**Background**
Mine operators and tunnelling contractors secure fresh roof with resin-anchored bolts and welded wire mesh. Where this is done from a work platform, people stand under unsupported rock. They need a self-propelled underground rock bolting rig that also handles the mesh, worked by one person from an enclosed seat.

**Goals**
- Drill, place resin and set bolts while a mesh sheet of up to 50 kg is held to the roof.
- Set 22 × 3,000 mm bolts with heads 30 mm across flats and 150 mm square plates, in 38 mm holes.
- Carry at least 6 bolts ready for use.
- From one set-up, bolt a straight row 4.5 m wide under roofs 5 to 6 m high.
- Tram between headings without a cable, at 10 km/h on the level.

**Constraints**
- When tramming: at most 3.0 m wide and 3.7 m high. The carrier, without what reaches ahead of it, turns inside an outer radius of 7.5 m.
- Mass at most 26 t.
- Mine supply 400 V, 70 kW. Flushing water reaches the drill at 15 bar.
- Mesh is welded from 6 mm wire at 100 or 150 mm pitch.
- The steering must lock mechanically for service and transport. Emergency stops at the seat and on both sides; no single fault in the circuit may defeat them.
- Water, grit, falling stones and rough floors. Daily greasing by hand.
- 40 rigs a year, at a selling price near €900,000 and a build cost under €600,000.
- The maker is a heavy-equipment firm with machining, welding, sheet-metal, painting and assembly shops. Its suppliers include foundries, forges, moulders, gear cutters, heat treaters, rubber and plastics firms, electronics assemblers and the hydraulics trade.

# The design

**What one row of bolts asks**
A hole for a 3 m bolt needs over 3 m of feed, so the bolting head is about 4.2 m long. It stands upright at work and has to lie down to tram under 3.7 m. It must also stay upright while it moves sideways. The main load cases are the head at full reach, drilling at the side of the row, and a full mesh sheet on an outstretched arm.

**A carrier that folds in the middle**
A rigid frame with a 3,560 mm wheelbase and front wheels at 35° turns about a point 3,560 / tan 35° = 5.1 m from its centreline. Its front corner then sweeps about 8.1 m, which is too much. Steering all four wheels would fit, but it needs two steerable drive axles. I hinge the frame halfway and fold it 40°. The radius is 1,780 / tan 20° = 4.9 m at the centre and 6.65 m at the tail corner, with two plain axles of one type. The fold can crush someone, so a bar to ISO 10570 is to pin the halves straight for service and transport, once its eyes are widened.

The rear axle rocks ±10° in a cradle, which keeps four wheels on a rough floor. The 26 t limit leaves room for plain 38 mm side plates in S355, with few stiffeners. Over the front axle they are cut away for a close slot, so each carries a 32 mm doubler on both faces.

A 110 kW diesel with a powershift gearbox drives the wheels. At 4% rolling resistance, 23 t needs 9 kN, or 25 kW at 10 km/h.

**Standing still on four jacks**
Tyres and a rocking axle would let the drill line wander, so four jacks carry the rig at work. The front two stand 1,750 mm from the centre and draw in 640 mm for tramming. Two outriggers meeting nose to nose in one sleeve would keep only about 220 mm inside when out. I lay them one behind the other, so that their bearing points are 560 mm apart.

A 100 mm jack pushes 165 kN at 210 bar. At 960 mm from the outer bearing point this puts about 320 MPa into the 150 × 230 × 15 box, at its drilled section. I estimate 136 kN as the working load, or 264 MPa. S355 would leave 355 / 264 = 1.35 where 1.5 is usual, and a folding box would tip the rig, so both are of S460, with 1.7.

**One boom, kept level at its wrist**
A fixed boom swinging 30° draws an arc. A straight row needs about 5.27 × (1 − cos 30°) = 0.71 m of stroke, so the boom telescopes, by 1,700 mm. At full length under a 6 m roof its wrist reaches 2.63 m sideways. With the wrist turned outward, the drill stands 2.53 m out on the weaker, right side.

The 180 mm lift cylinder gives 445 kN at 175 bar. With the boom level its lever is 412 mm: 183 kNm, against an estimated 168 for the weights at full reach. While drilling there, stinger and feed press the head down with 20 kN about 6 m out, 120 kNm more. The shut-in oil then stands above 210 bar, at 288 / 0.412 = 699 kN or 275 bar. The cylinder needs a 220 mm bore, for 798 kN at 210 bar. The present pins are 80 mm in eyes 90 mm wide, so 534 kN at 210 bar presses the bushes with 74 MPa; 798 kN would make it 111, so eyes and lugs must grow too, but only in width, as the foot swings 7 mm above the jack beam. The thicker barrel has to clear that beam as well, with the boom lowered and swung.

At full stroke the tubes overlap by 525 mm and a slide bears an estimated 330 kN. On a round puck 120 mm across that is 31 MPa, which I don't trust to plastic. The pucks are bronze, on shims, and the same puck serves the outriggers.

A bought rotary actuator rolls the head. Weight (11 kNm, estimated), stinger (12 kN × 0.6 m) and feed (8 kN × 1.04 m) add up to 27 kNm at work. It holds 40, and drives 13.3 at working pressure.

**Three jobs at one hole**
Drilling, resin and bolting must find the same hole. Sliding the tools sideways on a cross rail would need 622 mm of travel at both ends of a tall head. Instead, a stinger presses on the rock and a turret turns about its column. Drill, resin pipe and bolt driver all stand 440 mm from that axis, 45° apart.

A carousel holds eight bolts, and two hands swing the next one onto the bolting line. Resin cartridges are loaded from the seat and blown through a hose.

**A three-metre steel under thrust**
The drill steel is a 25 mm hexagon, free over about 3,080 mm. With pinned ends it buckles at 5.1 kN, while the feed pushes 8 and peaks at 9. A travelling support halves the length: π² × 210,000 × 23,400 / 1,540² = 20 kN. An eye on the drill's carriage takes the support along and draws it home again, so it needs no drive of its own.

The drill's piston strikes with ½ × 1.85 × 11.6² = 124 J. Its cylinder and gear housings are milled from alloy steel blocks, and the piston runs in ground bronze liners.

**Holding the sheet**
A second arm on the front frame carries the mesh, so the boom stays free. Its hooks enter the openings and spread from 524 to 604 mm against two wires 600 mm apart, which suits both pitches.

The shoulder cylinder pushes 111 kN at 175 bar. Its lever is 252 mm near mid-travel, giving 28 kNm against an estimated 22. At the top of travel the lever is only 143 mm, which gives 16 kNm.

**Plate, tube and one casting**
At 40 rigs a year, dies and most patterns don't pay. Frames, lugs and arms are flat plates cut to outline and welded; booms and legs are sawn box section. Covers and tanks are folded from S235. Bosses that share a pin are ground in line after welding.

The roll housing is the exception. Two large barrels cross in it, and a steel casting replaces a long saddle weld under reversing load. Most hinge pins are turned from 42CrMo4, hardened and ground. Cylinders, axles, engine, motors and valves are bought.

**Cable, hoses and stopping**
The trailing cable winds on a reel with slip rings, and a second reel takes the water hose. A 55 kW motor drives the pumps; a booster raises the water to 20 bar. Hoses hang in loops under the boom, with slack at each joint, and a cable carrier follows the mesh telescope.

Each stop button has two contacts on separate channels. Each channel drops its own force-guided relay, and either relay cuts the valves, the main contactor and the diesel. With one relay, a welded contact would defeat every button. The diesel has a run relay on each channel too, in series, and a reset needs both open: with a single one, a weld would let the engine drive on against the brakes.

**Assembly and service**
Each frame is welded and painted, then fitted with its axle. The frames are pinned together, and hoods, front jacks and the cabin follow. The boom goes on its swing post, then wrist, head and mesh arm; the wheels come last. Grease nipples serve the hinges and boom slides, and shims take up wear in the slides.

**Check against the brief**
- Row 4.5 m wide, roofs 5 to 6 m: met for reach, as the right side needs 2.25 m and has 2.53 at 6 m. Missed for the drilling thrust at the ends of the row, until the larger lift cylinder is in and tested.
- 3 m bolts: met, with holes 3.02 m deep. The stinger's stroke eats into the last 40 mm of bolt feed, so the head is advanced to the rock first.
- Resin: to be tested, as air has to drive the cartridges round the hose's bends and up a 3 m hole.
- Six bolts: met, eight.
- Mesh of 50 kg: to be tested, above all with the forearm level at the top of shoulder travel. The moment there has to be worked out first; if it exceeds 16 kNm, the shoulder cylinder needs a larger bore. Both mesh pitches: met, as 600 is 6 × 100 and 4 × 150.
- One seated operator: met in layout. Positioning is by eye, apart from one inclination sensor on the head's arm.
- Falling stones: to be tested. The cabin has a 6 mm roof on a tube frame, and a guard before the windscreen.
- Water and grit: to be tested. The switch cabinet is IP55, the driver box IP66, and the column's guides have wipers. Daily greasing: met in layout, by the nipples.
- Width: met, 2.72 m of 3.0 over the side rack and the drawn-in left jack foot. Height: met, 3.32 m of 3.7 over the antenna.
- Turning radius: met, 6.65 m of 7.5. Tramming without a cable: met, by the diesel; its speed is to be tested.
- Mass: met, 23 t of 26.
- Supply: met by the sum, with 68 kW of 70. Motor outputs total 66.5 kW, which at 92% efficiency would draw 72. A power regulator on the main pump therefore holds its motor to 50 kW: (50 + 11.5) / 0.92 = 67, and 40 A at 24 V add 1. Heavy moves then slow down. The efficiency is assumed and only 2 kW are spare, so the draw must be measured and the regulator set to suit.
- Water at 15 bar: to be tested. At 33 l/min the hoses take about 1.4 bar and the rise of 4 m takes 0.4; I allow 2 for oil cooler, valve and fittings. That makes 15 + 3.8 = 18.8 bar, so booster and cooler are rated at 20. A booster of 15 bar would leave 11 at the drill.
- Steering lock: missed. Both steering cylinders at 210 bar turn the joint with 96 kNm, which loads the bar with 96 / 0.523 = 184 kN. With 1.5 on that, EN 1993-1-8 asks for an outer radius of 69 mm round its 46 mm holes. The bar's eyes and their plates have 45. They must be widened, and still clear the tyre and the cabin's lower mounts.
- Stops: met in layout, for the buttons, their two channels and the two run relays, as either of these stops the diesel if the other welds shut. Still to be tested, above all while tramming. No performance level is worked out yet; the release waits for it.
- Cost: not costed. Parts and hours have to be priced against the €600,000 before release. Plain axles, flat-cut plate, shared pins and pucks, and joints without encoders serve it.

Weld fatigue is not worked out. It has to be for swing post, boom, wrist and the head's own arm and cradle, where a crack drops the head. The 0.4 mm of float under the mesh arm's pin caps is less than the scatter of the plates, so the fitter lays shims between pin and cap there until the cap is free.

The model that follows doesn't have these changes yet:
- Holding up its release: lift cylinder, lock bar, weld fatigue, the mesh arm's shoulder moment, performance level, cost.

design.py (build123d, millimetres) builds the pieces and their assembly, and ends with product, the parts list, where each made piece names the folder of its shop programs. Its other words: bodies: what moves as one, the first standing still; joins: how the copies of a body hold; joints: a tree, each at 0 in the pose drawn; stops: copies that meet at the end of a range; loops: pins that close a linkage; couples: gears, screws, belts and cables; followers: pushed along until they touch; cables: drawn only; order: each copy with the way it comes from, and how far; show: about six seconds of the product at work; yearly: how many are made in a year; spec: the ratings, loads, sizes and flows of such a product; drives: what moves each axis; tools: tool points with their payload. Part 1 of 10:

FILE: design.py
"""Underground rock bolting rig with a mesh arm: carrier, boom, bolting head and mesh arm, standing on its jacks at work."""
import math
import re
from collections import namedtuple
from functools import cache

from build123d import *


# Stock plate, with the brake's inner radius and die for what is folded; coarse threads with their heads and nuts
T3, T5, T6, T10, T13, T16, T19, T25, T32, T38 = 3.04, 4.76, 6.35, 9.53, 12.7, 15.88, 19.05, 25.4, 31.75, 38.1
BEND_DIE = {T3: (4, 25), T5: (6, 35), T6: (10, 50)}
PITCH = {3: 0.5, 6: 1, 8: 1.25, 10: 1.5, 12: 1.75, 16: 2, 20: 2.5, 24: 3}
CLEAR = {3: 3.4, 6: 6.6, 8: 9, 10: 11, 12: 13.5, 16: 17.5, 20: 22, 24: 25}
HEXAGON = {6: (10, 4, 5.2), 8: (13, 5.3, 6.8), 10: (16, 6.4, 8.4), 12: (18, 7.5, 10.8), 16: (24, 10, 14.8), 20: (30, 12.5, 18), 24: (36, 15, 21.5)}  # across flats, head, nut
KEY = {3: 2.5, 6: 5, 8: 6, 10: 8, 12: 10, 16: 14, 20: 17}

# Every screw goes in with thread-locking compound
# Hinges: a headed pin through a fork, kept by a cap and a bolt; a flat on its head lies against a welded stop, so that it can't turn in the fork.
# The tongue runs on it in bronze bushes, greased through the gap between them, or through the pin where a cylinder's eye or one bush runs on it
WIDE_FORK, NARROW_FORK, SHOULDER_FORK, LIFT_FORK, EAR_FORK, END_FLOAT = 70.5, 30.5, 100.5, 45.5, 31, 0.4  # half the gap; each tongue is 1 narrower than its gap
RUN, CUT_PLAY, WELD_GAP, PRESS = 0.1, 0.3, 0.25, 0.07  # on the diameter: bush, laser-cut lug, welded-in boss, pressed-in bush
ROOT_PLAY = 0.25  # of the boom's root and lift pins in their bored lugs, which are welded on singly
CLOSURE = 0.06  # pressing closes a bush's bore by so much, and it is turned that much larger. Bosses and seats that are welded on in pairs are ground in line afterwards
Pin = namedtuple("Pin", "d grip bolt")
PIN_HEAD, HEAD_FLAT, PIN_STOP, PIN_CAP = 10, 3, (16, 32), 95  # the head's rim and height; its flat beyond the shank; the stop; the cap of all but the small pins
MAIN = Pin(80, 2 * (WIDE_FORK + T25 + 10), 16)
ELBOW_PIN = Pin(60, 2 * (WIDE_FORK + T19), 16)
SHOULDER_PIN = Pin(60, 2 * (SHOULDER_FORK + T19), 16)
KNUCKLE = Pin(60, 2 * (NARROW_FORK + T19), 16)
SMALL = Pin(45, 2 * (NARROW_FORK + T16), 12)  # in an eye 60 wide, the size that ISO 8133 gives a cylinder of 200 kN
LIFT_PIN = Pin(80, 2 * (LIFT_FORK + T32), 16)  # for the lift cylinder's 534 kN
MAIN_BOSS, MAIN_SEAT, COLLAR_D, COLLAR_SEAT, KNUCKLE_BOSS, KNUCKLE_SEAT = 150, 95, 130, 131, 110, 75
MAIN_LUG, MAIN_EAR, KNUCKLE_LUG = 110, 105, 60  # outer radii
SMALL_LUG, HEAVY_LUG, LIFT_LUG, LIFT_LUG_SOLE = 60, 63, 105, 78  # outer radii to EN 1993-1-8, for cylinders of 90, 110 and 180 bore; the lift foot lug is cut flat to pass over the jack beam
RAM_LUG, HEEL_LUG = 72, 140  # the heights of their eyes
KNUCKLE_GREASE = -15  # the nipples of the mesh arm's bosses lie inside its plates; on the wrist the tongue closes the hole

# Bought hydraulics at 210 bar. A ram has an eye at each end, a strut is bolted on by its base, and a unit turns its output face
Ram = namedtuple("Ram", "bore rod closed stroke pin neck fork", defaults=(0, NARROW_FORK))  # neck: how much further its eyes stand off the tube, to clear large lugs
Strut = namedtuple("Strut", "bore rod closed stroke spots m end")  # end: the thread in the rod's end, or minus the bolt across it
Unit = namedtuple("Unit", "d length base out")  # base, out: pitch circle, count, thread, first angle
Motor = namedtuple("Motor", "d length pitch m reach shaft key pilot")  # an orbital motor with a square flange and a pilot; key to ISO 773: width, top above the axis
FACE_PROUD, STRUT_BASE, MOTOR_FLANGE = 8, 32, 14
VALVE_BANK, VALVE_SPOTS = (420, 110, 100), [(-190, 0), (190, 0)]
LAMP = (150, 130, 70)

# Carrier. x runs forward from the front axle; the rear frame's pieces count from the rear axle
WHEELBASE, TRACK, TYRE_R, TYRE_W, RIM_D, TREADS = 3560, 2000, 565, 315, 508, 24  # tyres 12.00-20
STUDS, STUD_PITCH, STUD_HOLE, STUD_LENGTH, HUB_FACE, RIM_DISC = (335, 10, 22, 18), 1.5, 26, 48, 1010, 14  # ISO 4107 wheel mounting
WHEEL_NUT = (32, 27, 46)  # across flats, height, washer
FRAME_Y, BELLY, WALL_BACK = 400, 380, 380  # inner face of the side plates; their lower edge; frame ends from the steering axis
FRAME_OUT, BELLY_PLATE, BELLY_XS = FRAME_Y + T38, 940, (900, -2690)
STEER_X, STEER_ZS, STEER_RAM_Z, STEER_FRONT_EYE, STEER_REAR_EYE = -WHEELBASE / 2, (420, 1000), 780, (120, 340), (-1000, 262)
STEER, ROCK, DOOR_OPENS = 40, 10, 100
STEER_RAM = Ram(100, 50, 865, 460, KNUCKLE)
EYE_HEIGHT, EYE_R = 85, 45
LOCK_BAR, LOCK_X, LOCK_AT, LOCK_FORK = (730, 90), STEER_X + 280, (FRAME_OUT + EYE_HEIGHT, 600), SMALL.grip / 2 - T19  # the steering lock to ISO 10570 is stowed, and swings clear of the tyre back to the rear frame for service and transport
AXLE_PAD, AXLE_SPOTS, AXLE_NOSE, SHAFT_Z = TYRE_R + 190, [(x, y) for x in (-95, 95) for y in (-270, 270)], 320, 660
# Drive flanges T120 to ISO 12667: their cross serrations centre them and carry the torque, simplified. A shaft's midship bearing is bolted to each end of the frames
DRIVE_FLANGE, DRIVE_BOLTS, SHAFT_R, CARDAN_HALF, MIDSHIP_SPOTS = (120, 14), (100, 4, 45), 36, 250, [(-160, 0), (160, 0)]
ROCK_Z, TRUNNION_X, ROCK_STOP = 910, 330, 733.5  # rear axle cradle and the arch that stops it
NOSE_X, DECK_Z, CABIN_DECK, FRONT_BACK = 900, 1400, 790, STEER_X + WALL_BACK
# On its wheels the frame carries 195 kNm behind the front axle. The axle rises into a close slot in the side plates and their doublers, and the cabin's deck runs on into the axle plate as their top flange
AXLE_SLOT, STEP_UP_X, DOUBLER_XS = (105, 125), -205, (-680, 520)  # the slot: its radius, half its mouth
RELIEF, TOE_X = 26, 1410  # round reliefs in the inside corners that plates butt into; the side plate's toe ends under the front sleeve
# The side plates run on past the hinge wall as two cheeks, which take the steering lugs and yokes at their ends, and with them the pins' 210 kN
CHEEK_X, LUG_SHOULDER, HINGE_WALL_Z = STEER_X + 220, 235, (STEER_ZS[0] - 110, 1120)
FENDER, FENDER_Y, FENDER_ARMS, FENDER_ARM_Z = [(-470, 960), (-130, 1230), (480, 1230), (880, 860)], (820, 1160), (20, 400), 1120
CHOCK_ALONG, CHOCK = 60, (400, 280, 110)
STEP_X, STEP_LENGTH, STEP_ZS = -1220, 560, (400, 700)
BOX, BOX_Y = [(0, 1150), (1160, 1150), (1160, 1520), (320, 1720), (0, 1720)], (FRAME_OUT + T6, 690)  # the valve box ahead of the cabin
SHOOTER_Y, SHOOTER_FOOT, SHOOTER_SLOPE, SHOOTER_LENGTH, SHOOTER_TUBE = -480, (420, 1954), 24, 940, (60, 4)
# The shooter's tube passes the windscreen in a rubber gland, and is loaded from the seat. Its arm is a fifth fender arm, bolted to a seventh hood post once the cabin is on
SHOOTER_ARM_X, SHOOTER_POST_ABOVE, GLAND, SHOOTER_AIR = 330, 60, (160, 110, 6), (12, -44)  # gland: outside, hole in the glass, thick; air line: diameter, beside the tube
DRIVER_BOX, DRIVER_BOX_AT, DRIVER_BOX_SPOTS, BOARD, BOARD_SPOTS = (170, 130, 55), (1040, 1330), [(-60, 0), (60, 0)], (130, 90), [(x, y) for x in (-60, 60) for y in (-40, 40)]
BOX_GROMMET, BOND_AT, EARTH_STUD = (110, 1640), (-330, 1000), (-1140, 900)  # an earth strap joins the two frames
LID_SPOTS, BOARD_Z = [(x, y) for x in (-79, 79) for y in (-59, 59)], 22
BOX_BOLTS, BOX_VALVE = [(30, 1180), (30, 1440), (30, 1690), (320, 1688), (720, 1592), (1130, 1495), (1130, 1180), (600, 1180)], (400, 1540)
HATCH, HATCH_AT, HATCH_BOLTS = (290, 350), (215, 1470), [(x, y) for x in (-127, 127) for y in (-155, 0, 155)]

# Jacks. The two outriggers lie one behind the other, so that each is long enough to stay in its sleeve
SLEEVE, OUTRIGGER, LEG, WELD_PAD = (200, 280, 15), (150, 230, 15), (150, 150, 8), (170, 260)  # the pucks bear on the middle of the walls, hence their thickness
SLEEVE_XS, SLEEVE_Z, SLEEVE_HALF, JACK_Y, OUTRIGGER_LENGTH, OUTRIGGER_PIN = (1460, 1260), 650, 860, 1750, 1500, 85
# An outrigger slides on two rings of four bronze pucks, which are shimmed to suit its sleeve and never leave it
PUCK, OUTRIGGER_PUCK_ZS = 120, (-1435, -875)
LEG_Z, FOOT_H, REAR_JACK_X = (450, 1170), 50, -1000
BALL, BALL_Z, ROD_END = 65, 45, 88  # a foot swivels on a ball, over which its socket is closed
JACK = Strut(100, 70, 760, 460, [(x, y) for x in (-30, 30) for y in (-30, 30)], 12, 24)
SPREAD, SPREADER_EYE = 640, 45
SPREADER = Strut(50, 32, JACK_Y - LEG[0] / 2 - T10 - OUTRIGGER_PIN + SLEEVE_HALF - SPREAD, SPREAD, [(-45, 0), (45, 0)], 12, -20)
JACK_LAMP_YS = (-450, 700)

# Cabin
WALL_LAP = 1.45  # the cabin's end walls reach to the rounded corners of posts and rails, for a flare weld
CAB_X, CAB_HALF, CAB_Z, CAB_KNEE, CAB_POST, CAB_MOUNTS = (-1480, -230), 810, (830, 2984), (-1330, 1150, 1260), (80, 80, 5), [(x, y) for x in (-1180, -400) for y in (-640, 640)]
CAB_IN = CAB_HALF - T5
MOUNT = (100, CAB_Z[0] - CABIN_DECK, 50)  # diameter, height, neck. One stands on the deck and one hangs under it; a through bolt, a plate and two locked nuts hold the cabin down
DOORWAY = [(-1270, 900), (-540, 900), (-540, 2830), (-1370, 2830), (-1370, 1320), (-1270, 1230)]
DOOR = [(-1295, 875), (-515, 875), (-515, 2855), (-1395, 2855), (-1395, 1305), (-1295, 1215)]
SIDE_WINDOW, WINDSCREEN, GLASS_LAP = [(-1250, 1760), (-640, 1600), (-640, 2770), (-1250, 2770)], (-650, 2050, 650, 2830), 25
REAR_PANES = SIDE_WINDOW[1][0] + 45  # the rear wall takes two side panes, with a mullion of 90
DOOR_AXIS, DOOR_HINGE_ZS, DOOR_HANDLE = (-1425, -CAB_HALF - 22), (1620, 2480), (-600, 1380)
LATCH_SPOTS, LATCH_BEHIND, LATCH_REACH = [(x, y) for x in (-48, 48) for y in (-32, 32)], 10.2, 82  # the tongue turns in behind the doorway's edge
GUARD_TOP, GUARD_FOOT, GUARD_HALF, GUARD_TUBE, GUARD_BARS = (200, 2950), (480, 2300), 700, (38, 3), 11
GUARD_PITCH = 116
GUARD_HEIGHT = round(math.dist(GUARD_TOP, GUARD_FOOT))
GUARD_HOOP = ([(0, 0, 0), (GUARD_HALF, 0, 0), (GUARD_HALF, GUARD_HEIGHT, 0), (0, GUARD_HEIGHT, 0)], *GUARD_TUBE, 110)
CAB_LAMP_YS, CAB_LAMP_Z, HORN, GROMMET, GROMMET_AT = (880, 1130), 2500, (1000, 2780), 60, (-560, 1640)
POST_SCREW_ZS = (2170, 2230)  # plug the threads for a mirror
HANDRAIL = ([(0, 0, 0), (0, -105, 0), (0, -105, 700), (0, 0, 700)], 25, 2.5, 55)
COVER_HANDLE = ([(-60, 0, 0), (-60, 0, 50), (60, 0, 50), (60, 0, 0)], 12, 0, 20)
SEAT_X, SEAT_SPOTS, CONSOLE_X, CONSOLE_SPOTS = -980, [(x, y) for x in (-230, 230) for y in (-170, 170)], -430, [(0, -160), (0, 160)]

# Rear frame and what it carries
REAR_NOSE, HOOD_X, WING_Z, BODY_HALF, SPLICE_X, TAIL_X, TAIL_Z = -STEER_X - WALL_BACK, (-1090, 760), 1360, 1125, -1450, -2800, 950
TAIL_RISE, SKIRT_TOP, SKIRT_NOTCH = (480, 740), 1330, (645, 995)  # the cabinet's doors swing out over the notch: half its length, its floor
WING_TOP, BEARER_Z = WING_Z + T19, ROCK_Z + 220
HOOD, HOOD_POST, HOOD_POST_XS = [(BODY_HALF, 1900), (BODY_HALF, 2280), (915, 2375), (380, 2375)], (60, 60, 10), (-1060, -165, 730)
HOOD_BOLT_ZS, PANEL_BOLT_ZS, LOUVRES, BEACON = (1950, 2085, 2220), (1450, 1850), 6, (0, -200)
COWL_AT, SCOOP_X, HOOD_WINDOW_Z, FILLER_WINDOWS = (640, -230), 170, (1960, 2200), [(-780, -360), (-90, 330)]
CRANK_Z, FLYWHEEL_X, ENGINE_SPOTS, BELL, DROP_BOX = 1420, 450, [(x, y) for x in (-480, 290) for y in (-330, 330)], (428.6, 12, 10, 15), (720, 1000)
BELL_D, BELL_PILOT = 451, 409.6  # flywheel housing SAE 3
RADIATOR_X, RADIATOR_SPOTS = -930, [(0, -480), (0, 480)]
PACK, PACK_FEET, PACK_HIGH, PUMP_FLANGE, PUMP_PILOT = (280, -770), 203, 250, (500, 8, 16, 22.5), 450  # IEC 250M feet and FF500 flange
PACK_RAIL, RAIL_SPOTS = (580, 80, 40, 22), [(x, y) for x in (-255, 255) for y in (-PACK_FEET, PACK_FEET)]  # the slide rails lift the flange off the wing: length, width, height, height of their ends
PACK_Z = WING_TOP + PACK_RAIL[2]
TANK_Y, TANK_WIDE, TANK_HIGH, OIL_TANK, FUEL_TANK = 750, 560, 440, (-120, 780), (-720, 480)  # start and length: 180 and 110 litres
TANK_PORT, TANK_PORT_Z, FILLER_X, FILLER_D = 60, 50, 150, 80
# Each tank has two cocks with elbows low in its inner wall, where the hoses have the gap beside the engine. Along the tank, and the elbow's turn from forward toward up: suction, return
TANK_PORTS, TANK_ELBOW = {OIL_TANK: ((600, 0), (120, 90)), FUEL_TANK: ((100, 90), (380, 90))}, (100, 130)  # the elbow: out from the wall, along
TANK_SPOTS = [(x, TANK_Y + y) for x in (FUEL_TANK[0] - 25, OIL_TANK[0] - 60, sum(OIL_TANK) + 25) for y in (-170, 170)]
COOLER, COOLER_SPOTS = (-615, -970), [(x, y) for x in (-200, 200) for y in (-85, 85)]  # the flushing water takes 20 kW from the return oil, and warms by 9 K
REEL_AT, REEL_D, REEL_DRUM, REEL_YS, REEL_STAND, REEL_SHAFT, REEL_HALF = (-2000, 1720), 1400, 610, (54, 450), 540, 60, 690
# Cable and hose each have a drum and a motor of their own, which keeps them taut. A drum's inner flange runs on a journal in a pedestal; REEL_YS: its two flanges from the middle
# They dip through a window in their drums, where their first turns stay on and take the pull, and leave through the two hollow stub shafts
REEL_WINDOW, REEL_STUB, REEL_BORE, REEL_SCREW_Z, HUB_R = (45, 90), 320, 40, 660, 50  # the window: degrees, width
PEDESTAL_Y, PEDESTAL_FIXTURE = 6, ((-150, 0), (-650, -80), (-650, 80))  # hold it while its seat is bored
DRUM_LENGTH, REEL_LIGHT = REEL_YS[1] - REEL_YS[0] - T6, (110, 380, 4)  # lightening holes: diameter, pitch circle, count
CABINET, CABINET_SPOTS = (-1880, 945), [(x, y) for x in (-690, 690) for y in (-120, 120)]
COMPRESSOR, WATER_PUMP, BATTERIES, SKID_SPOTS = (-1400, -880), (-2380, -880), [(-2040, -990), (-1840, -990)], [(-200, -130), (200, -130), (-200, 130), (200, 130)]
BIN, RACK_X = (960, 1460, 820, 570, 940), 830  # from, to, inner side, floor, rim

# Boom. Along a link, x runs from its hinge and z is square to it
SWING_X, SWING_ZS, SPINE_X, SWING_HEEL, SWING_EYE = 1080, (925, 1290), 125, (0, 700), (230, 560)
ROOT, LIFT, LIFT_FOOT, LIFT_HEAD = (1400, 1280), 26, (1600, 875), (1980, -343)
SPINE_FRONT, LIFT_RIB = SPINE_X + T38, 90  # the lift cylinder's lugs run up the spine as ribs, behind the root pin and past both post ears, and bring its 534 kN to them
LEVER_TOP = SWING_ZS[0] + NARROW_FORK + T19
LIFT_SLOPE = [(-135, LEVER_TOP - LIFT_FOOT[1]), (SWING_X + SPINE_FRONT + LIFT_RIB - LIFT_FOOT[0], 276)]  # a plate on this edge and one above it, welded through to each other and to the upper swing lever, close the ribs to a box, which takes the swing's torque
POST_TOE = 430  # the swing levers, and the feet of the root lugs on them, reach so far ahead of the swing pins
# The root hinge takes the boom's twist on two bosses, one in line with each wall of the tube
ROOT_D, ROOT_Y, ROOT_BOSS, ROOT_GREASE, ROOT_CAP, ROOT_CAP_SPOTS = 100, 120, (170, 115, 70), -27, 130, [(0, -26), (0, 26)]
ROOT_FORK = ROOT_Y + ROOT_BOSS[2] / 2 + 0.5
ROOT_GRIP, SPINE_HALF = ROOT_FORK + T38, 198  # from the middle
ROOT_FIXTURE = ((-130, 80), (-130, -190), (0, 90))  # hold a root lug while it is bored
FOOT_FIXTURE, HEAD_FIXTURE = ((-110, 50), (-300, 20), (-300, 250)), ((20, 110), (-90, 165), (170, 150))  # hold the lift lugs while they are bored
BOOM_OUTER, BOOM_INNER, BOOM_TAIL, BOOM_MOUTH, BOOM_OUT, BOOM_TIP, BOOM_LENGTH = (280, 280, 20), (220, 220, 20), 150, 2430, 650, 3850, 4200
# At full stroke the tubes overlap by 525 and their pads carry 330 kN, hence the thick walls. Pads and pucks are greased bronze, whose friction of 0.1 takes 66 kN of the cylinder's 147; the outer tube keeps the pucks in
# Under each pad and each bronze puck lies a pack of shims, drawn as one at its middle thickness. It is made up from none to twice that, to leave 0.5 between the tubes as they come, and again as the pads wear.
# Spare shims under the heads keep the tips of a pad's two bolts off the inner tube
BOOM_SHIM, FORE_SHIM = (94, 120, 2.28), (70, 80, 1.52)
INNER_TAIL, BOOM_PUCK_X, PAD_PLAY, PUCK_STEM, BOOM_PAD, BOOM_PAD_XS = 855, 72, 0.5, 22, (130, 140), (2339, 2385)
BOOM_NIPPLE_XS = (INNER_TAIL + BOOM_PUCK_X, sum(BOOM_PAD_XS) / 2)
BOOM_GAP = (BOOM_OUTER[0] - BOOM_INNER[0]) / 2 - BOOM_OUTER[2] - PAD_PLAY - BOOM_SHIM[2]
BOOM_COVER, BOOM_COVER_Z, BOOM_VALVE = [(560, -330), (1220, -390), (1560, -390), (1900, -150)], (-200, 95), (1330, -290)
HANGER_XS, TIP_HANGER_X, HANGER_DROP, HANGER_REACH, REST_X, REST_Y, DOUBLER_TIP = (400, 2080), 3640, 120, 145, 2105, 400, 1900
SWING_RAM, LIFT_RAM, LEVEL_RAM, AIM_RAM = Ram(100, 50, 990, 620, KNUCKLE), Ram(180, 90, 1640, 540, LIFT_PIN, 20, LIFT_FORK), Ram(110, 56, 795, 315, SMALL, 5), Ram(110, 56, 810, 320, SMALL, 25)
TELESCOPE = Strut(125, 70, BOOM_TIP - BOOM_OUT - BOOM_TAIL - T25, 1700, [(x, y) for x in (-70, 70) for y in (-90, 90)], 16, 24)
TELESCOPE_PORTS = [(0, -45), (0, 45)]  # in the cylinder's base

# Wrist and roll unit
WRIST_RAM_X, WRIST_RAM_Z, LEVEL_BACK, LEVEL_Y, LEVEL_EYE, AIM_EYE, LINK, BRACKET_LENGTH = 3190, 40, 48, 206, (-50, 265), (-60, -250), 110, 190
LINK_BAR, LINK_TONGUE, LINK_STEP = 80, 2 * NARROW_FORK - 1, HEAVY_LUG + 3  # a cardan link's square bar, the width of its two tongues, and where they meet
CROSS, KNUCKLE_Z, WRIST_PLATE_X, NECK = 245, 160, 115, 287  # tilt pin to swing pin; swing pin to the plate; plate to the post
# The cross is a box of two ears and two tongues, welded through from outside. Two bars and its front plate bring the level cylinder's force into it
CROSS_BACK, CROSS_FRONT, CROSS_HALF, LOWER_BAR_X = -50, 170, 62, 10  # the lower bar stands forward, clear of the tip lug
AIM_RIB = [(WRIST_PLATE_X, 135), (45, 0), (-10, -90)]  # the aim cylinder's lugs run on behind the wrist plate as ribs, across the spindle's end
SPINDLE, DOGS, HOUSING_X, HOUSING_D, HOUSING_BORE, POST_TOP = (180, 29.5), (24, 60, 6), (-205, 305), (340, 370), 270, 260  # dogs: width, inner radius, count
ROLL_SEAT, ROLL_BUSH = 70, 32  # lengths; grease goes round each seat and in between its two bushes
ROLL_SEAT_BORE = 204  # the cored bore locates nothing: its high spots are ground out so that the seats go in, and these are ground in line after welding
ROLL_SEAT_XS = (HOUSING_X[0], HOUSING_X[1] - 110)
ROLL_FLANGE, ROLL_SHAFT, ROLL_LENGTH, POST_BOLTS = (332, 12, 12, 15), (84, 6, 16, 0), 390, [(300, a) for a in range(90, 301, 30)]
ARM_Z, ARM_ROUND, ARM_NOSE, PIVOT, TILT_RAM_Y, TILT_FOOT, TILT_HEAD = (POST_TOP + T32, 520), (260, 8), 400, (185, 280, 430), 125, (160, 90 + T13 + RAM_LUG), (60, 880)
HEAD_BOX, HEAD_BOX_Z, HEAD_VALVE, TOWER_TOP, COMB_X = (-305, 5, -125, 40), (625, 1465), (-150, 1100), 1000, 215
ARM_WEB = (140, -40, 160)  # ahead of the pivot, from y, high: it carries the outer lug back to the post, and rises to the top plate under the tilt cylinder's lugs
ARM_WALL = [(72.3, -115.2), (ARM_NOSE, -40)]
TILT_RAM, HORN_TUBE = Ram(80, 45, 670, 365, SMALL), (100, 100, 12.5)
ROLL_GUARD = ([(250, -16, 570), (390, -16, 570), (760, -60, 250), (760, -60, -145), (480, -150, -430)], 32, 0, 70)
ROLL_RAIL = ([(345, -170, 45), (760, -170, 45), (760, -76, 45)], 32, 0, 70)
WRIST_HOOP = ([(0, -128, 235), (0, -390, 235), (0, -390, -220), (0, -60, -250), (0, -60, -128)], 28, 3, 70)
WRIST_RAIL = ([(3210, -70, 110), (3210, -70, 190), (3620, -70, 250), (BOOM_TIP, -70, 250)], 25, 2.5, 55)

# Bolting head. z runs up the column from the foot of the bolting feed; the turret's x runs across the feeds and its y toward the tools
LEAN, PIVOT_ON_HEAD, INDEX = 1, (135, -320, 2210), 45
COLUMN, COLUMN_Z, GUIDE_ZS, HUB_Z, GUIDE_BOSS, CRADLE_Y, NOTCH_Z, KEY_Z = (130, 15.5), (1315, 3990), (2360, 3420), 3795, (170, 145, 100), -161, 1945, (1795, 2180)
GUIDE_BUSH, WIPER, STINGER_PORT_Z = 38, 9, 3922  # a guide has two bushes with grease between them, and a wiper at each end
ADVANCE, ADVANCE_Y, ADVANCE_UP = Strut(63, 32, 490, 340, [(-45, 0), (45, 0)], 12, 16), -125, 140
INDEX_LENGTH, INDEX_BOLTS, INDEX_PINS, WING_ZS = 264, (50, 3, 12, 90), (72, 3, 18, 30), (1090, 1210)
STINGER_BOLTS, STINGER_TOP, STINGER_STROKE = (114, 4, 8, 45), 4075, 200
CHANNEL, CHANNEL_HOLE, BEAM_X, BEAM_Y, CHANNEL_FOOT, CHANNEL_TOP = (150, 50, 8), 32, 160, 120, 260, 3860
CHAIN_PITCH, TEETH, SPROCKET_Z, CHAIN_SPANS = 25.4, 15, 130, (150, 141)  # chain 16B-1; pitches between the sprockets of the bolting and the drilling feed
PITCH_R, IDLER_Z = CHAIN_PITCH / 2 / math.sin(math.pi / TEETH), SPROCKET_Z + CHAIN_SPANS[0] * CHAIN_PITCH
BEAM_ZS = [(CHAIN_SPANS[0] - span) * CHAIN_PITCH for span in CHAIN_SPANS]
FEED_MOTOR, DRILL_MOTOR = Motor(120, 190, 100, 12, 70, 32, (10, 19), 55), Motor(80, 170, 70, 8, 70, 25, (8, 15.5), 40)
TOOL_X, TOOL_HALF, TOOL_DROP, TOOL_BOLT_ZS = 311, 75, 60, (100, 185)  # the tools stand 45 degrees to each side of the cartridge pipe
CARRIAGE, CARRIAGE_Y, SHOE_X, SHOE_BACK, SHOE_BOLT_ZS, STOP_Z, GUIDE_Z, STOP_BOLT_Z = 280, TOOL_X - TOOL_HALF - T13 - BEAM_Y, 94, 52, (40, 140, 240), 3810, 4010, 3835
# A chain ends in two links, one on each end of its carriage's anchor. A screw draws each link in, by 15 at most, and a screw through its slot clamps it
ANCHOR_ZS, ANCHOR_FOOT, LINK_HALF, LINK_BOLT_Z, TAKE_UP, LINK_WEB = (60, 220), PITCH_R + 10.6, 16.5, -52, 15, 12
ANCHOR_Y, SPACER_ZS, YOKE_Z = (ANCHOR_FOOT + CARRIAGE_Y) / 2, range(900, 3600, 650), 3835
PIPE, PIPE_AT, HEAD_POST, HEAD_POST_AT, HEAD_POST_FOOT, TIE_ZS, SHELF_Z = (40, 3), (0, 440), (90, 5), (-320, 120), 1400, (1700, 2900), 800
STEEL_AT = (TOOL_X, TOOL_X)  # the steel's thread just passes its two guide bushes
# A travelling support halves the steel's free length. It rests a third of the way up a rail beside the drilling feed until an eye on the drill's carriage takes it along;
# on the way back that eye meets the two caps of its drag rod and draws it home
SUPPORT_Z, SUPPORT_HIGH, SUPPORT_NOSE = 2460, 360, (280, 60)  # its eye at rest; its plate; the plate's nose: reach, depth
PICKUP_Z, DRAG_ROD, DRAG_X, DRAG_LAP, DRAG_SLACK = 71, 20, 115, 110, 3  # the eye on the carriage; the rod: diameter, place, welded length, room over its caps at rest
RAIL, RAIL_AT, RAIL_ZS = (60, CHANNEL[2]), (125, 385), (TIE_ZS[0], 3905)  # two flat bars welded into a T, whose web lies in an ear of each turret tie
SHOE_EDGE = NARROW_FORK + CHANNEL[1]  # the edge that a slide shoe runs on, from the middle of its beam
CAROUSEL_AT, CAROUSEL_R, CAROUSEL_PICK, CAROUSEL_SHAFT, STAR_ZS, LOADED = (-240, 620), 130, 250, (84, 4), (1100, 2500, 3800), (160, 205)
CAROUSEL_UNIT = Unit(160, 130, (120, 3, 12, 0), (116, 3, 10, 0))  # a second one swings the hands
FIXTURE_HOLES = ((-300, 500), (-130, 250), (230, 320))  # hold the top guide while its bush seats are bored
HAND_AT, HAND_ZS, HAND_SHAFT = (-130, 380), (1760, 3200), 40
JOURNAL, JOURNAL_FOOT, JOURNAL_SEAT, BUSH_FLANGE = 32, 24, 50, 4  # a journal ends the carousel's shaft, the hands' shaft and the head post
ROCK_BOLT, BOLT_HEAD, BOLT_PLATE, PLATE_PASS, SOCKET_Z, BIT_Z = (22, 3000), (30, 25), (150, 5), 230, 740, 4150
# Three fixed rings keep the bolts in the stars' slots, and are open only where the hands take one out; there, rubber lips hold it. Half of each ring is part of a turret tie, and the other half is bolted on
RING, RING_GAP, RING_LAP, RING_BOLT_ANGLES, TONGUE_HALF = (CAROUSEL_R + 13, CAROUSEL_R + 48), (239, 256), (60, 90), (67, 83), 45  # radii; degrees about the carousel
# A hand comes from behind a bolt with its jaw open, until the bolt lies in its hook; the lips bear no push. The jaw's V then locks the bolt against the hook's finger, with 1 kN at 50 bar,
# and the hand takes it out of its slot, which lies along the hand's arc. The grip of both hands holds 700 N along the bolt, which the feed easily overcomes
JAW_BLOCK, JAW_BORE, JAW_ROD, JAW_STROKE, JAW_PAD, JAW_SPOTS = (35, 135, 30, 24), 16, 10, 20, (22, 26), [(45, 0), (63, 0)]  # the block along the hand: from, to, wide, high; the pad: behind its V, wide
CAROUSEL_THROAT, SLOT_SKEW, HAND_RANGE = 19, -17, (-26, 41)
HAND_REACH = math.dist(HAND_AT, (-TOOL_X, TOOL_X))  # at the end of its swing a hand's hook lies on the bolting line
HAND_PARK = 180 + math.degrees(math.asin((HAND_AT[1] - TOOL_X) / HAND_REACH)) - HAND_RANGE[1]

# Rock drill. 180 bar always stands on the piston's front shoulder, 423 mm2; the valve puts its rear shoulder, 770 mm2, to pressure or to return.
# 8 back from the shank, the shoulder opens the pilot port and the valve turns the piston round; 5 before the blow, its groove drains that port again.
# The piston, 1.85 kg, swings 22 and strikes at 11.6 m/s: 124 J at 105 Hz, from 55 l/min and the leakage. The oil flows at 20 m/s or less in the ports
CYLINDER_Z, CYLINDER_HALF, LAND_ZS, GALLERY_D, TIE_SPOTS = (-33, 207), 55, (75, 143), 50, [(x, y) for x in (-38, 38) for y in (-58, 58)]
TAIL_D, LAND_D, FRONT_D, PISTON_TAIL, SHOULDER_ZS, PILOT_GROOVE, PISTON_STROKE = 28, 42, 35, -3, (80, 145), (110, 137), 30  # the piston as it strikes
# The piston runs in a bronze liner at each end. They are ground inside and out, and their bores that much larger as pressing closes them, which leaves the piston 0.05.
# The oil's pressure pushes each head against a shoulder, the front one with 18 kN, and the tie bolts take it. The oil that leaks along it is drained by a groove, so that the rod seal beyond bears no pressure
GUIDE_HEAD_D, LINER_CLOSURE, GUIDE_CLOSURE = 80, 0.03, 0.04
LINER_HEAD, LINER_END, GUIDE_START, GUIDE_HEAD, LEAK_ZS, SEAL_ZS, SEAL = (60, 6), 45, 167, 10, (17, 192.5), (5, 203), (4, 7)  # a seal's groove: depth, width
REAR_PORT, FRONT_PORT, RETURN_PORT, RETURN_X, DRAIN_Z, PILOT_Z, PILOT_WAY = (21, 60), (18, 155), (17, 77), -20, 113, 134.5, 5  # a port: diameter, z
ACCUMULATOR_Y, ACCUMULATOR_ZS, VALVE_Z, PERCUSSION_SPOTS = 36, (RETURN_PORT[1], FRONT_PORT[1]), 105, [(x, y) for x in (-20, 20) for y in (-90, 90)]
MODULE, GEAR_TEETH, PINION_TEETH, BACKLASH = 3, 43, 25, 0.2
GEAR_CENTRES, GEAR_ROOMS, GEAR_JOURNAL, GEAR_BUSH = MODULE * (GEAR_TEETH + PINION_TEETH) / 2, [MODULE * (teeth + 3) for teeth in (GEAR_TEETH, PINION_TEETH)], (70, 60), 25
GEAR_Z, GEAR_CASE, GEAR_BOLTS, GEAR_DOWELS = CYLINDER_Z[1] + GUIDE_HEAD + GEAR_BUSH, (-80, 152), [(-66, -61), (-66, 61), (136, -60), (136, 60)], [(-45, 65), (100, -60)]
# Two dowels, ISO 2338 8 m6, are pressed into the gear case. The first places the cover in a reamed hole; the second only clocks it, in a slot that points at the first
DOWEL_D, DOWEL_SLOT = 8, (10, 8.04, 12)  # the slot: length, width, depth
DOWEL_LINE = math.degrees(math.atan2(GEAR_DOWELS[1][1] - GEAR_DOWELS[0][1], GEAR_DOWELS[1][0] - GEAR_DOWELS[0][0]))
# The feed's thrust goes from the shank's collar through the chuck gear, a needle thrust bearing and a buffer, which takes the rebound, into the gear case
# The bearing's thick washer lies on the buffer, of oil-proof rubber of 90 Shore A, which gives 0.6 to 1 under the feed's 9 kN; the gear has 3 of room behind it
THRUST, BUFFER, GEAR_RECOIL, COVER_Z, SPIGOT = (85, 8.75), 6, 3, GEAR_Z + 54, 5
PINION_WIDTH = COVER_Z - GEAR_Z - 0.4  # beyond its teeth a journal runs in a second shank bush in the cover, which takes their load off the motor's shaft
# Oily air is blown at the teeth. It goes on through a groove in each gear bush, the rear share through the hexagon and a slot in the gear's face, and leaves by two vents in the flushing head, as does water that passes the seal
AIR_GROOVE, AIR_SLOT, AIR_VENT = (4, 31.2), (6.35, 1.5), (4, 5.5)  # width, to; width, depth; diameter, height
FLUSH_Z, FLUSH_BOLTS, FLUSH_HEAD, FLUSH_BUSH = COVER_Z + GEAR_BUSH + SPIGOT, (104, 4, 10, 45), (76, 95), (52, 25)  # head and bush: diameter, length
STRIKE_Z, SHANK_FLATS, SHANK_D, SHANK_TOP, SHANK_FLOAT, HEXAGON_END, COLLAR_END = 250, 36, 45, 500, 5, COVER_Z + 23.9, FLUSH_Z + 5
# Rope thread R32 to ISO 10208, left hand. The steel butts on the floor of the shank, so the blow doesn't pass through the thread. Its waves have straight flanks
ROPE, ROPE_FORM, ROPE_RELIEF, ROPE_PLAY = (31.6, 12.7, 1.5, 70), (2.2, 140), (4, 26), 0.15  # diameter, pitch, depth, length; crest, angle; relief over the floor: from, to
WATER_Z, WATER_WAY, WATER_SEALS, AIR_AT = FLUSH_Z + 40, (9, 13), (-20, 20), (66, GEAR_Z + 25)

# Mesh arm
MESH_POST, SLEW_Z, MESH_SWING, SHOULDER, SHOULDER_ANGLE, UPPER_ARM, FOREARM_ANGLE = (700, 250), 1100, 25, (30, 540), 54.5, 2080, 17.3
MESH_VALVE = (620, -130)  # hangs under the deck
MESH_SLEW, MESH_ROLL = Unit(240, 330, (200, 12, 16, 15), (150, 12, 16, 15)), Unit(170, 300, (140, 4, 12, 0), (100, 4, 12, 45))
MESH_TILT, MESH_SPIN = Unit(190, 190, (140, 4, 12, 45), (130, 8, 10, 22.5)), Unit(125, 170, (90, 4, 10, 45), (84, 2, 10, 90))
WEB_ZS = (-20, 70)
SHOULDER_FOOT, SHOULDER_HEAD, ELBOW_FOOT, ELBOW_HEAD = (140, T25 + RAM_LUG), (360, WEB_ZS[0] - HEEL_LUG), (725, WEB_ZS[0] - RAM_LUG), (274, -224)
SHOULDER_RAM, ELBOW_RAM = Ram(90, 45, 525, 275, SMALL, 5), Ram(90, 45, 1020, 685, SMALL)
FORE_OUTER, FORE_INNER, FORE_THIRD, FORE_TAIL, FORE_MOUTH, FORE_INNER_X, FORE_END = (140, 170, 8), (110, 140, 8), (90, 90, 5), 120, 2130, (1850, 4000), 4600
FORE_GAP, FORE_PAD_XS, REACH_X, REACH_Z = (FORE_OUTER[0] - FORE_INNER[0]) / 2 - FORE_OUTER[2] - PAD_PLAY - FORE_SHIM[2], (2060, 2100), 330, -136
# A reducing valve holds the reach cylinder's push to 25 kN, a quarter of what buckles it; its end plate then bears 130 MPa
REACH = Strut(63, 45, FORE_INNER_X[1] - 1700 - REACH_X - T13, 1700, [(-58, 0), (58, 0)], 12, 16)
GRIP_ROLL, GRIP_TILT, GRIP_SPIN, TILT_AXIS, TILT_SHELF, CHAIN_BAR_Z = -20, 78, -15, 185, 130, 255
GRIP_PLATE, HOSE_TAB, HOSE_TAB_BOLTS = (140, 124), (20, -200, 110, -40), [(50, -180), (80, -180)]
GRIP_BEAM, GRIP_SLIDER, GRIP_HALF, CLAW_REACH, CLAW_PLATE_TOP, CLAW_REST = (50, 50, 4.76), 38, 310, 250, 95, (-34, 22, 170)
# The claws' necks are 524 apart when closed and 604 when open: they enter welded mesh of 100 or 150 pitch and spread against two wires 600 apart
CLAW_X, CLAW_Y, CLAW_NECK, CLAW_LIP = 302, 150, (24, 25), 20
GRIP = Strut(32, 20, 200, 80, [(0, -28), (0, 28)], 8, 10)


# ---------------------------------------------------------------- sketches and places


def arc_wire(corners):
    """A closed wire from corners, each a point or an arc (start, middle, end)."""
    edges = []
    for here, after in zip(corners, corners[1:] + corners[:1]):
        if len(here) == 3:
            edges.append(Edge.make_three_point_arc(*here))
        if (after[0] - here[-1]).length > 1e-6:
            edges.append(Edge.make_line(here[-1], after[0]))
    return Wire(edges)


def corner(before, at, after, radius):
    """The arc that rounds the corner at a point of a path."""
    u, v = (before - at).normalized(), (after - at).normalized()
    half = math.radians(u.get_angle(v)) / 2
    return [at + u * radius / math.tan(half), at + (u + v).normalized() * (radius / math.sin(half) - radius), at + v * radius / math.tan(half)] if radius else [at]


def outline(*corners, r=0):
    """A polygon through corners (x, y) or (x, y, radius)."""
    at = [Vector(c[0], c[1]) for c in corners]
    return arc_wire([corner(at[k - 1], at[k], at[(k + 1) % len(at)], c[2] if len(c) > 2 else r) for k, c in enumerate(corners)])

def lug(*rounds):
    """An outline drawn anticlockwise round eyes (x, y, radius) and plain corners (x, y); a negative radius is a hollow."""
    rounds = [(Vector(c[0], c[1]), c[2] if len(c) > 2 else 0) for c in rounds]
    leave = [math.atan2((b - a).Y, (b - a).X) - math.acos((ra - rb) / (b - a).length) for (a, ra), (b, rb) in zip(rounds, rounds[1:] + rounds[:1])]
    corners = []
    for k, (at, r) in enumerate(rounds):
        sweep = (leave[k] - leave[k - 1]) % math.tau - math.tau * (r < 0)
        corners.append([at + Vector(math.cos(t), math.sin(t)) * r for t in (leave[k - 1], leave[k - 1] + sweep / 2, leave[k])] if r else [at])
    return arc_wire(corners)


def rect(x0, y0, x1, y1, r=0):
    return outline((x0, y0), (x1, y0), (x1, y1), (x0, y1), r=r)


def oblong(w, h, r=0, at=(0, 0)):
    return rect(at[0] - w / 2, at[1] - h / 2, at[0] + w / 2, at[1] + h / 2, r)


def circle(d, at=(0, 0)):
    return Wire.make_circle(d / 2, Plane(origin=(at[0], at[1], 0)))


def holes(d, places):
    return [circle(d, at) for at in places]


def grid(xs, ys):
    return [(x, y) for x in xs for y in ys]


def polar(radius, angle, at=(0, 0)):
    return (at[0] + radius * math.cos(math.radians(angle)), at[1] + radius * math.sin(math.radians(angle)))


def ring(d, count, start=0, at=(0, 0)):
    return [polar(d / 2, start + 360 * k / count, at) for k in range(count)]


def flat(outer, *cutouts):
    """The sketch of a plate: its outline less holes and windows, facing +Z."""
    face = Face(outer, [w for c in cutouts for w in (c if isinstance(c, list) else [c])])
    return face if face.normal_at().Z > 0 else -face


def folded(t, *points):
    """The section of a folded sheet: one face runs through the points, and the thickness lies to their left."""
    at, r = [Vector(p) for p in points], BEND_DIE[t][0]
    left = [Vector(0, 0, 1).cross(b - a).normalized() for a, b in zip(at, at[1:])]
    near, far = [tuple(at[0])[:2]], [tuple(at[0] + left[0] * t)[:2]]
    for p, u, v in zip(at[1:], left, left[1:]):
        outside = u.cross(v).Z > 0
        near.append((p.X, p.Y, r + t * outside))
        far.append((*tuple(p + (u + v) * t / (1 + u.dot(v)))[:2], r + t * (not outside)))
    return flat(outline(*near, tuple(at[-1])[:2], tuple(at[-1] + left[-1] * t)[:2], *far[::-1]))


def flange(t, wide, deep, plane):
    """A sheet's upright flange with its bend. The plane stands on the middle of the outer edge, with x pointing inward and y up."""
    extrude(plane * folded(t, (0, deep), (0, 0), (30, 0)), wide / 2, both=True)


def pan(t, x0, y0, x1, y1, deep):
    """A sheet with flanges on the sides x0, x1 and y0, whose corners are left open."""
    bend = BEND_DIE[t][0] + t
    block(x0 + bend, x1 - bend, y0 + bend, y1, 0, t)
    for x, s in ((x0, 1), (x1, -1)):
        flange(t, y1 - y0 - bend, deep, Plane(origin=(x, (y0 + bend + y1) / 2, 0), x_dir=(s, 0, 0), z_dir=(0, -s, 0)))
    flange(t, x1 - x0 - 2 * bend - 2, deep, Plane(origin=((x0 + x1) / 2, y0, 0), x_dir=(0, 1, 0), z_dir=(1, 0, 0)))


def box_section(w, h, wall):
    return flat(oblong(w, h, 2 * wall), oblong(w - 2 * wall, h - 2 * wall, wall))


def pipe_section(d, wall):
    return flat(circle(d), circle(d - 2 * wall))


def turned(*corners):
    """The half section (radius, z) of a round piece."""
    return Plane.XZ * flat(outline(*corners))


def sleeve(outer, inner, length, chamfer=1):
    """The half section of a ring with lead-ins on all four edges."""
    a, b, c = inner / 2, outer / 2, chamfer
    return turned((a + c, 0), (b - c, 0), (b, c), (b, length - c), (b - c, length), (a + c, length), (a, length - c), (a, c))


def tapped(m, z, depth, way=-1):
    """The corners of a blind thread on the axis, from its mouth at z to the drill's point."""
    core, floor = round(m - PITCH[m] + 0.01, 1) / 2, depth + 3 * PITCH[m]
    return [(m / 2, z), (m / 2, z + way * depth), (core, z + way * depth), (core, z + way * floor), (0, z + way * (floor + core * 0.6))]


def bent(points, d, wall, radius):
    """The section and the centre line of a bent tube or rod."""
    at = [Vector(p) for p in points]
    corners = [[at[0]], *(corner(*at[k - 1:k + 2], radius) for k in range(1, len(at) - 1)), [at[-1]]]
    edges = [e for a, b in zip(corners, corners[1:]) for e in [Edge.make_line(a[-1], b[0]), *[Edge.make_three_point_arc(*b) for _ in b[2:]]]]
    return Plane(origin=at[0], z_dir=at[1] - at[0]) * (pipe_section(d, wall) if wall else flat(circle(d))), Wire(edges)


def side(y, x=0, z=0):
    """Stands a plate that is drawn in x and z; it fills y - t to y."""
    return Location(Plane(origin=(x, y, z), x_dir=(1, 0, 0), z_dir=(0, -1, 0)))


def pair(y, t, x=0, z=0):
    """Two side plates whose inner faces stand at -y and y."""
    return [side(-y, x, z), side(y + t, x, z)]


def across(x, y=0, z=0):
    """Stands a plate that is drawn in y and z, or lays a bar along x; it begins at x."""
    return Location(Plane(origin=(x, y, z), x_dir=(0, 1, 0), z_dir=(1, 0, 0)))


def under(z, x=0, y=0):
    """Turns a piece over about x, so that it hangs down from z."""
    return Location(Plane(origin=(x, y, z), x_dir=(1, 0, 0), z_dir=(0, 0, -1)))


def at_each(place, spots, z=0):
    return [place * Pos(x, y, z) for x, y in spots]


def point(place, x=0, y=0, z=0):
    return (place * Pos(x, y, z)).position


def way(place, x, y, z):
    return point(place, x, y, z) - place.position


def copies(piece, places):
    return [place * piece for place in places]


def fork(place, half, t):
    """Two plates round a hinge, each half away from its middle."""
    return [place * Pos(0, 0, half), place * Pos(0, 0, -half - t)]


def forks(places, half, t):
    return [plate for place in places for plate in fork(place, half, t)]


def facing(places, z):
    """A place on each side of each hinge, z from its middle and facing outward."""
    return [p for place in places for p in (place * Pos(0, 0, z), place * under(-z))]


def tails(pin, places, t=0):
    """The far ends of pins, where cap and bolt go."""
    return [place * under(-pin.grip / 2 - END_FLOAT - t) for place in places]


def crowns(pin, places):
    """The tops of pins' heads, where the nipples go."""
    return [place * Pos(0, 0, pin.grip / 2 + PIN_HEAD) for place in places]


def pin_stops(pin, places):
    return [place * Pos(pin.d / 2 + HEAD_FLAT + 0.5, 0, pin.grip / 2) for place in places]


def nipples(places, d):
    return [place * Pos(0, d / 2, 0) * Rot(-90, 0, 0) for place in places]


def each(places, spots, z=0):
    return [p for place in places for p in at_each(place, spots, z)]


def behind(places, spots, t):
    """Bolts that come from behind a plate t thick into what stands on it."""
    return [place * under(-t, x, y) for place in places for x, y in spots]


def aimed(start, end):
    """Barrel and rod of a ram between two hinges."""
    return [Location(Plane(origin=p.position, x_dir=end.position - start.position, z_dir=way(start, 0, 0, 1))) for p in (start, end)]


def output(unit, place):
    return place * Pos(0, 0, unit.length + FACE_PROUD)


def bolt_ring(pattern):
    return ring(pattern[0], pattern[1], pattern[3])


def flange_holes(pattern, at=(0, 0)):
    return holes(CLEAR[pattern[2]], ring(pattern[0], pattern[1], pattern[3], at))


def square(pitch, at=(0, 0)):
    return grid((at[0] - pitch / 2, at[0] + pitch / 2), (at[1] - pitch / 2, at[1] + pitch / 2))


def keyed_hole(motor, play=0.0):
    """A bore for a motor's shaft with its keyway toward +x, or without play the shaft and its key."""
    r, half, top = (motor.shaft + play) / 2, (motor.key[0] + play) / 2, motor.key[1] + 3 * play
    x = math.sqrt(r * r - half * half)
    return arc_wire([[Vector(x, half), Vector(-r, 0), Vector(x, -half)], [Vector(top, -half)], [Vector(top, half)]])


def hexagon(flats, at=(0, 0)):
    return outline(*ring(flats / math.cos(math.radians(30)), 6, 0, at))


def drill(plane, d, spots, depth=None):
    """Holes down from a plane, or right through."""
    extrude([plane * flat(c) for c in holes(d, spots)], -(depth or 4000), both=not depth, mode=Mode.SUBTRACT)


def block(x0, x1, y0, y1, z0, z1, r=0, mode=Mode.ADD):
    extrude(Plane.XY.offset(z0) * flat(rect(x0, y0, x1, y1, r)), z1 - z0, mode=mode)


def barrel(plane, d, start, end, at=(0, 0), mode=Mode.ADD):
    extrude(plane.offset(start) * flat(circle(d, at)), end - start, mode=mode)


def taps(m, spots, z, depth, place=Location(), male=False, pitch=None):
    """The threads of a bought unit, from z over depth."""
    return [{"male": male, "d": m, "pitch": pitch or PITCH[m], "from": list(point(place, x, y, z)), "to": list(point(place, x, y, z + depth))} for x, y in spots]


XY, YZ, XZ, UNDERSIDE = Plane.XY, Plane.YZ, Plane.XZ, Plane(origin=(0, 0, 0), x_dir=(1, 0, 0), z_dir=(0, 0, -1))


WORLD, REAR, SIDES = Location(), Pos(-WHEELBASE, 0, 0), (-1, 1)
STEER_PINS = [under(STEER_ZS[0], STEER_X), Pos(STEER_X, 0, STEER_ZS[1])]
STEER_EYES = [Pos(STEER_X + STEER_FRONT_EYE[0], s * STEER_FRONT_EYE[1], STEER_RAM_Z) for s in SIDES]
STEER_HEELS = [Pos(STEER_X + STEER_REAR_EYE[0], s * STEER_REAR_EYE[1], STEER_RAM_Z) for s in SIDES]
LOCK_PINS = [Pos(LOCK_X + k * LOCK_BAR[0], *LOCK_AT) for k in (0, 1, -1)]  # its pivot, where it is stowed, where it locks
LOCK_HEADS = [p * Rot(0, 0, -90) for p in LOCK_PINS[:2]]
TRUNNIONS = [REAR * Rot(0, 0, turn) * across(TRUNNION_X, 0, ROCK_Z) for turn in (0, 180)]
CARDAN = [Pos(STEER_X, 0, SHAFT_Z) * Rot(0, 0, turn) * across(-CARDAN_HALF) for turn in (180, 0)]  # front half, rear half
MIDSHIPS = [p * Pos(0, 0, CARDAN_HALF - WALL_BACK) for p in CARDAN]
AXLES = [Pos(0, 0, TYRE_R) * Rot(0, 0, 180), REAR * Pos(0, 0, TYRE_R)]
HUBS = [Pos(x, 0, TYRE_R) * Rot(0, 0, turn) * side(-HUB_FACE) for x in (0, -WHEELBASE) for turn in (0, 180)]  # front right, front left, rear right, rear left
OUTRIGGERS = [Pos(x, 0, SLEEVE_Z) * Rot(0, 0, turn) * side(0) for x, turn in zip(SLEEVE_XS, (0, 180))]  # right and left, z outward
OUTRIGGER_ENDS = [o * Pos(0, 0, JACK_Y - LEG[0] / 2 - T10) for o in OUTRIGGERS]
LEGS = [Pos(x, s * JACK_Y, 0) for x, s in zip(SLEEVE_XS, SIDES)] + [REAR * Pos(REAR_JACK_X, s * (FRAME_OUT + LEG[0] / 2), 0) for s in SIDES]
JACK_TOPS = [leg * under(LEG_Z[1]) for leg in LEGS]
SPREADER_PINS = [o * across(0, 0, SPREADER.closed + SPREADER.stroke - SLEEVE_HALF) * Rot(0, 0, 90) for o in OUTRIGGERS]
SPREADERS = [o * Pos(0, 0, -SLEEVE_HALF) for o in OUTRIGGERS]
CHOCK_AT = Location(Plane(origin=(FENDER[2][0], -sum(FENDER_Y) / 2, FENDER[2][1]), x_dir=(FENDER[3][0] - FENDER[2][0], 0, FENDER[3][1] - FENDER[2][1]),
                          z_dir=(FENDER[2][1] - FENDER[3][1], 0, FENDER[3][0] - FENDER[2][0]))) * Pos(CHOCK_ALONG, 0, T6)
GUARD = Location(Plane(origin=(GUARD_FOOT[0], 0, GUARD_FOOT[1]), x_dir=(0, 1, 0), z_dir=(GUARD_TOP[1] - GUARD_FOOT[1], 0, GUARD_FOOT[0] - GUARD_TOP[0])))
GUARD_STAY_YS, GUARD_STAY_HEIGHTS = (-GUARD_HALF, GUARD_HALF), (150, GUARD_HEIGHT - 130)
CAB_LAMPS = [across(CAB_X[1] + T6, s * y, CAB_LAMP_Z) for s in SIDES for y in CAB_LAMP_YS]
JACK_LAMPS = [across(SLEEVE_XS[0] + SLEEVE[0] / 2 + T5, y, SLEEVE_Z - 152) for y in JACK_LAMP_YS]
TAIL_LAMPS = [REAR * Rot(0, 0, 180) * across(T5 - TAIL_X, y, TAIL_Z + 45) for y in (-950, -700, 700, 950)]
DOOR_HINGES, LATCH = [Pos(*DOOR_AXIS, z) for z in DOOR_HINGE_ZS], side(-CAB_HALF - 0.3 - T5, *DOOR_HANDLE)
STOP_BUTTONS = [REAR * side(-BODY_HALF - T5, -20, 1490), REAR * Rot(0, 0, 180) * side(-BODY_HALF - T5, 20, 1490), Rot(0, 0, 180) * across(-CAB_X[1] + T5, 450, 1900)]
REEL = REAR * side(0, *REEL_AT)
REEL_SEATS = [REAR * Pos(REEL_AT[0], s * REEL_STAND, REEL_AT[1] - 70) for s in SIDES]
SHOOTER = Pos(SHOOTER_FOOT[0], SHOOTER_Y, SHOOTER_FOOT[1]) * Rot(0, SHOOTER_SLOPE - 90, 0)
SHOOTER_ARM, GLAND_AT = (Pos(x, SHOOTER_Y, SHOOTER_FOOT[1] + (SHOOTER_FOOT[0] - x) * math.tan(math.radians(SHOOTER_SLOPE))) for x in (SHOOTER_ARM_X, CAB_X[1] + 12 + GLAND[2] / 2))
SHOOTER_FLANGE = SHOOTER_ARM * Pos(0, SHOOTER_TUBE[0] / 2 + FENDER_Y[0] - FRAME_OUT + T13, 0) * Rot(-90, 0, 0) * Rot(0, 0, 45)  # the face between its two flanges
SHOOTER_POST = SHOOTER_FLANGE.position + Vector(0, T13 + HOOD_POST[1] / 2, SHOOTER_POST_ABOVE)  # its top
HOOD_SIDES = [REAR, REAR * Pos(sum(HOOD_X), 0, 0) * Rot(0, 0, 180)]  # left, right
TAIL_BELLY = REAR * Pos(SPLICE_X, 0, TAIL_RISE[0]) * Rot(0, math.degrees(math.atan2(TAIL_RISE[1] - TAIL_RISE[0], SPLICE_X - TAIL_X - 200)), 0) * Pos(-BELLY_PLATE / 2 - 20, 0, -T38)
DRIVER = side(-BOX_Y[0], *DRIVER_BOX_AT)
BOX_COVER = side(-BOX_Y[1] - T10 - T3)
TANKS = [REAR * Pos(tank[0], TANK_Y, WING_TOP) for tank in (OIL_TANK, FUEL_TANK)]
TANK_ENDS = [end for at, (_, long) in zip(TANKS, (OIL_TANK, FUEL_TANK)) for end in (at * Rot(0, 0, 180) * across(-T5, 0, T6), at * across(long - T5, 0, T6))]
TANK_OUTLETS = [at * side(-TANK_WIDE / 2, x, T6 + TANK_PORT_Z) * Rot(0, 0, turn) for at, tank in zip(TANKS, TANK_PORTS) for x, turn in TANK_PORTS[tank]]


def grown(corners, by):
    """A convex window's outline, larger all round."""
    lines = [(Vector(a), (Vector(b) - Vector(a)).normalized()) for a, b in zip(corners, corners[1:] + corners[:1])]
    out = [Vector(v.Y, -v.X) for _, v in lines]
    return [tuple(p + (u + v) * by / (1 + u.dot(v)))[:2] for (p, _), u, v in zip(lines, out[-1:] + out, out)]


def shifted(spots, at):
    return [(x + at[0], y + at[1]) for x, y in spots]


SCREEN = [(WINDSCREEN[0], WINDSCREEN[1]), (WINDSCREEN[2], WINDSCREEN[1]), (WINDSCREEN[2], WINDSCREEN[3]), (WINDSCREEN[0], WINDSCREEN[3])]


SWING_PINS = [under(SWING_ZS[0], SWING_X), Pos(SWING_X, 0, SWING_ZS[1])]
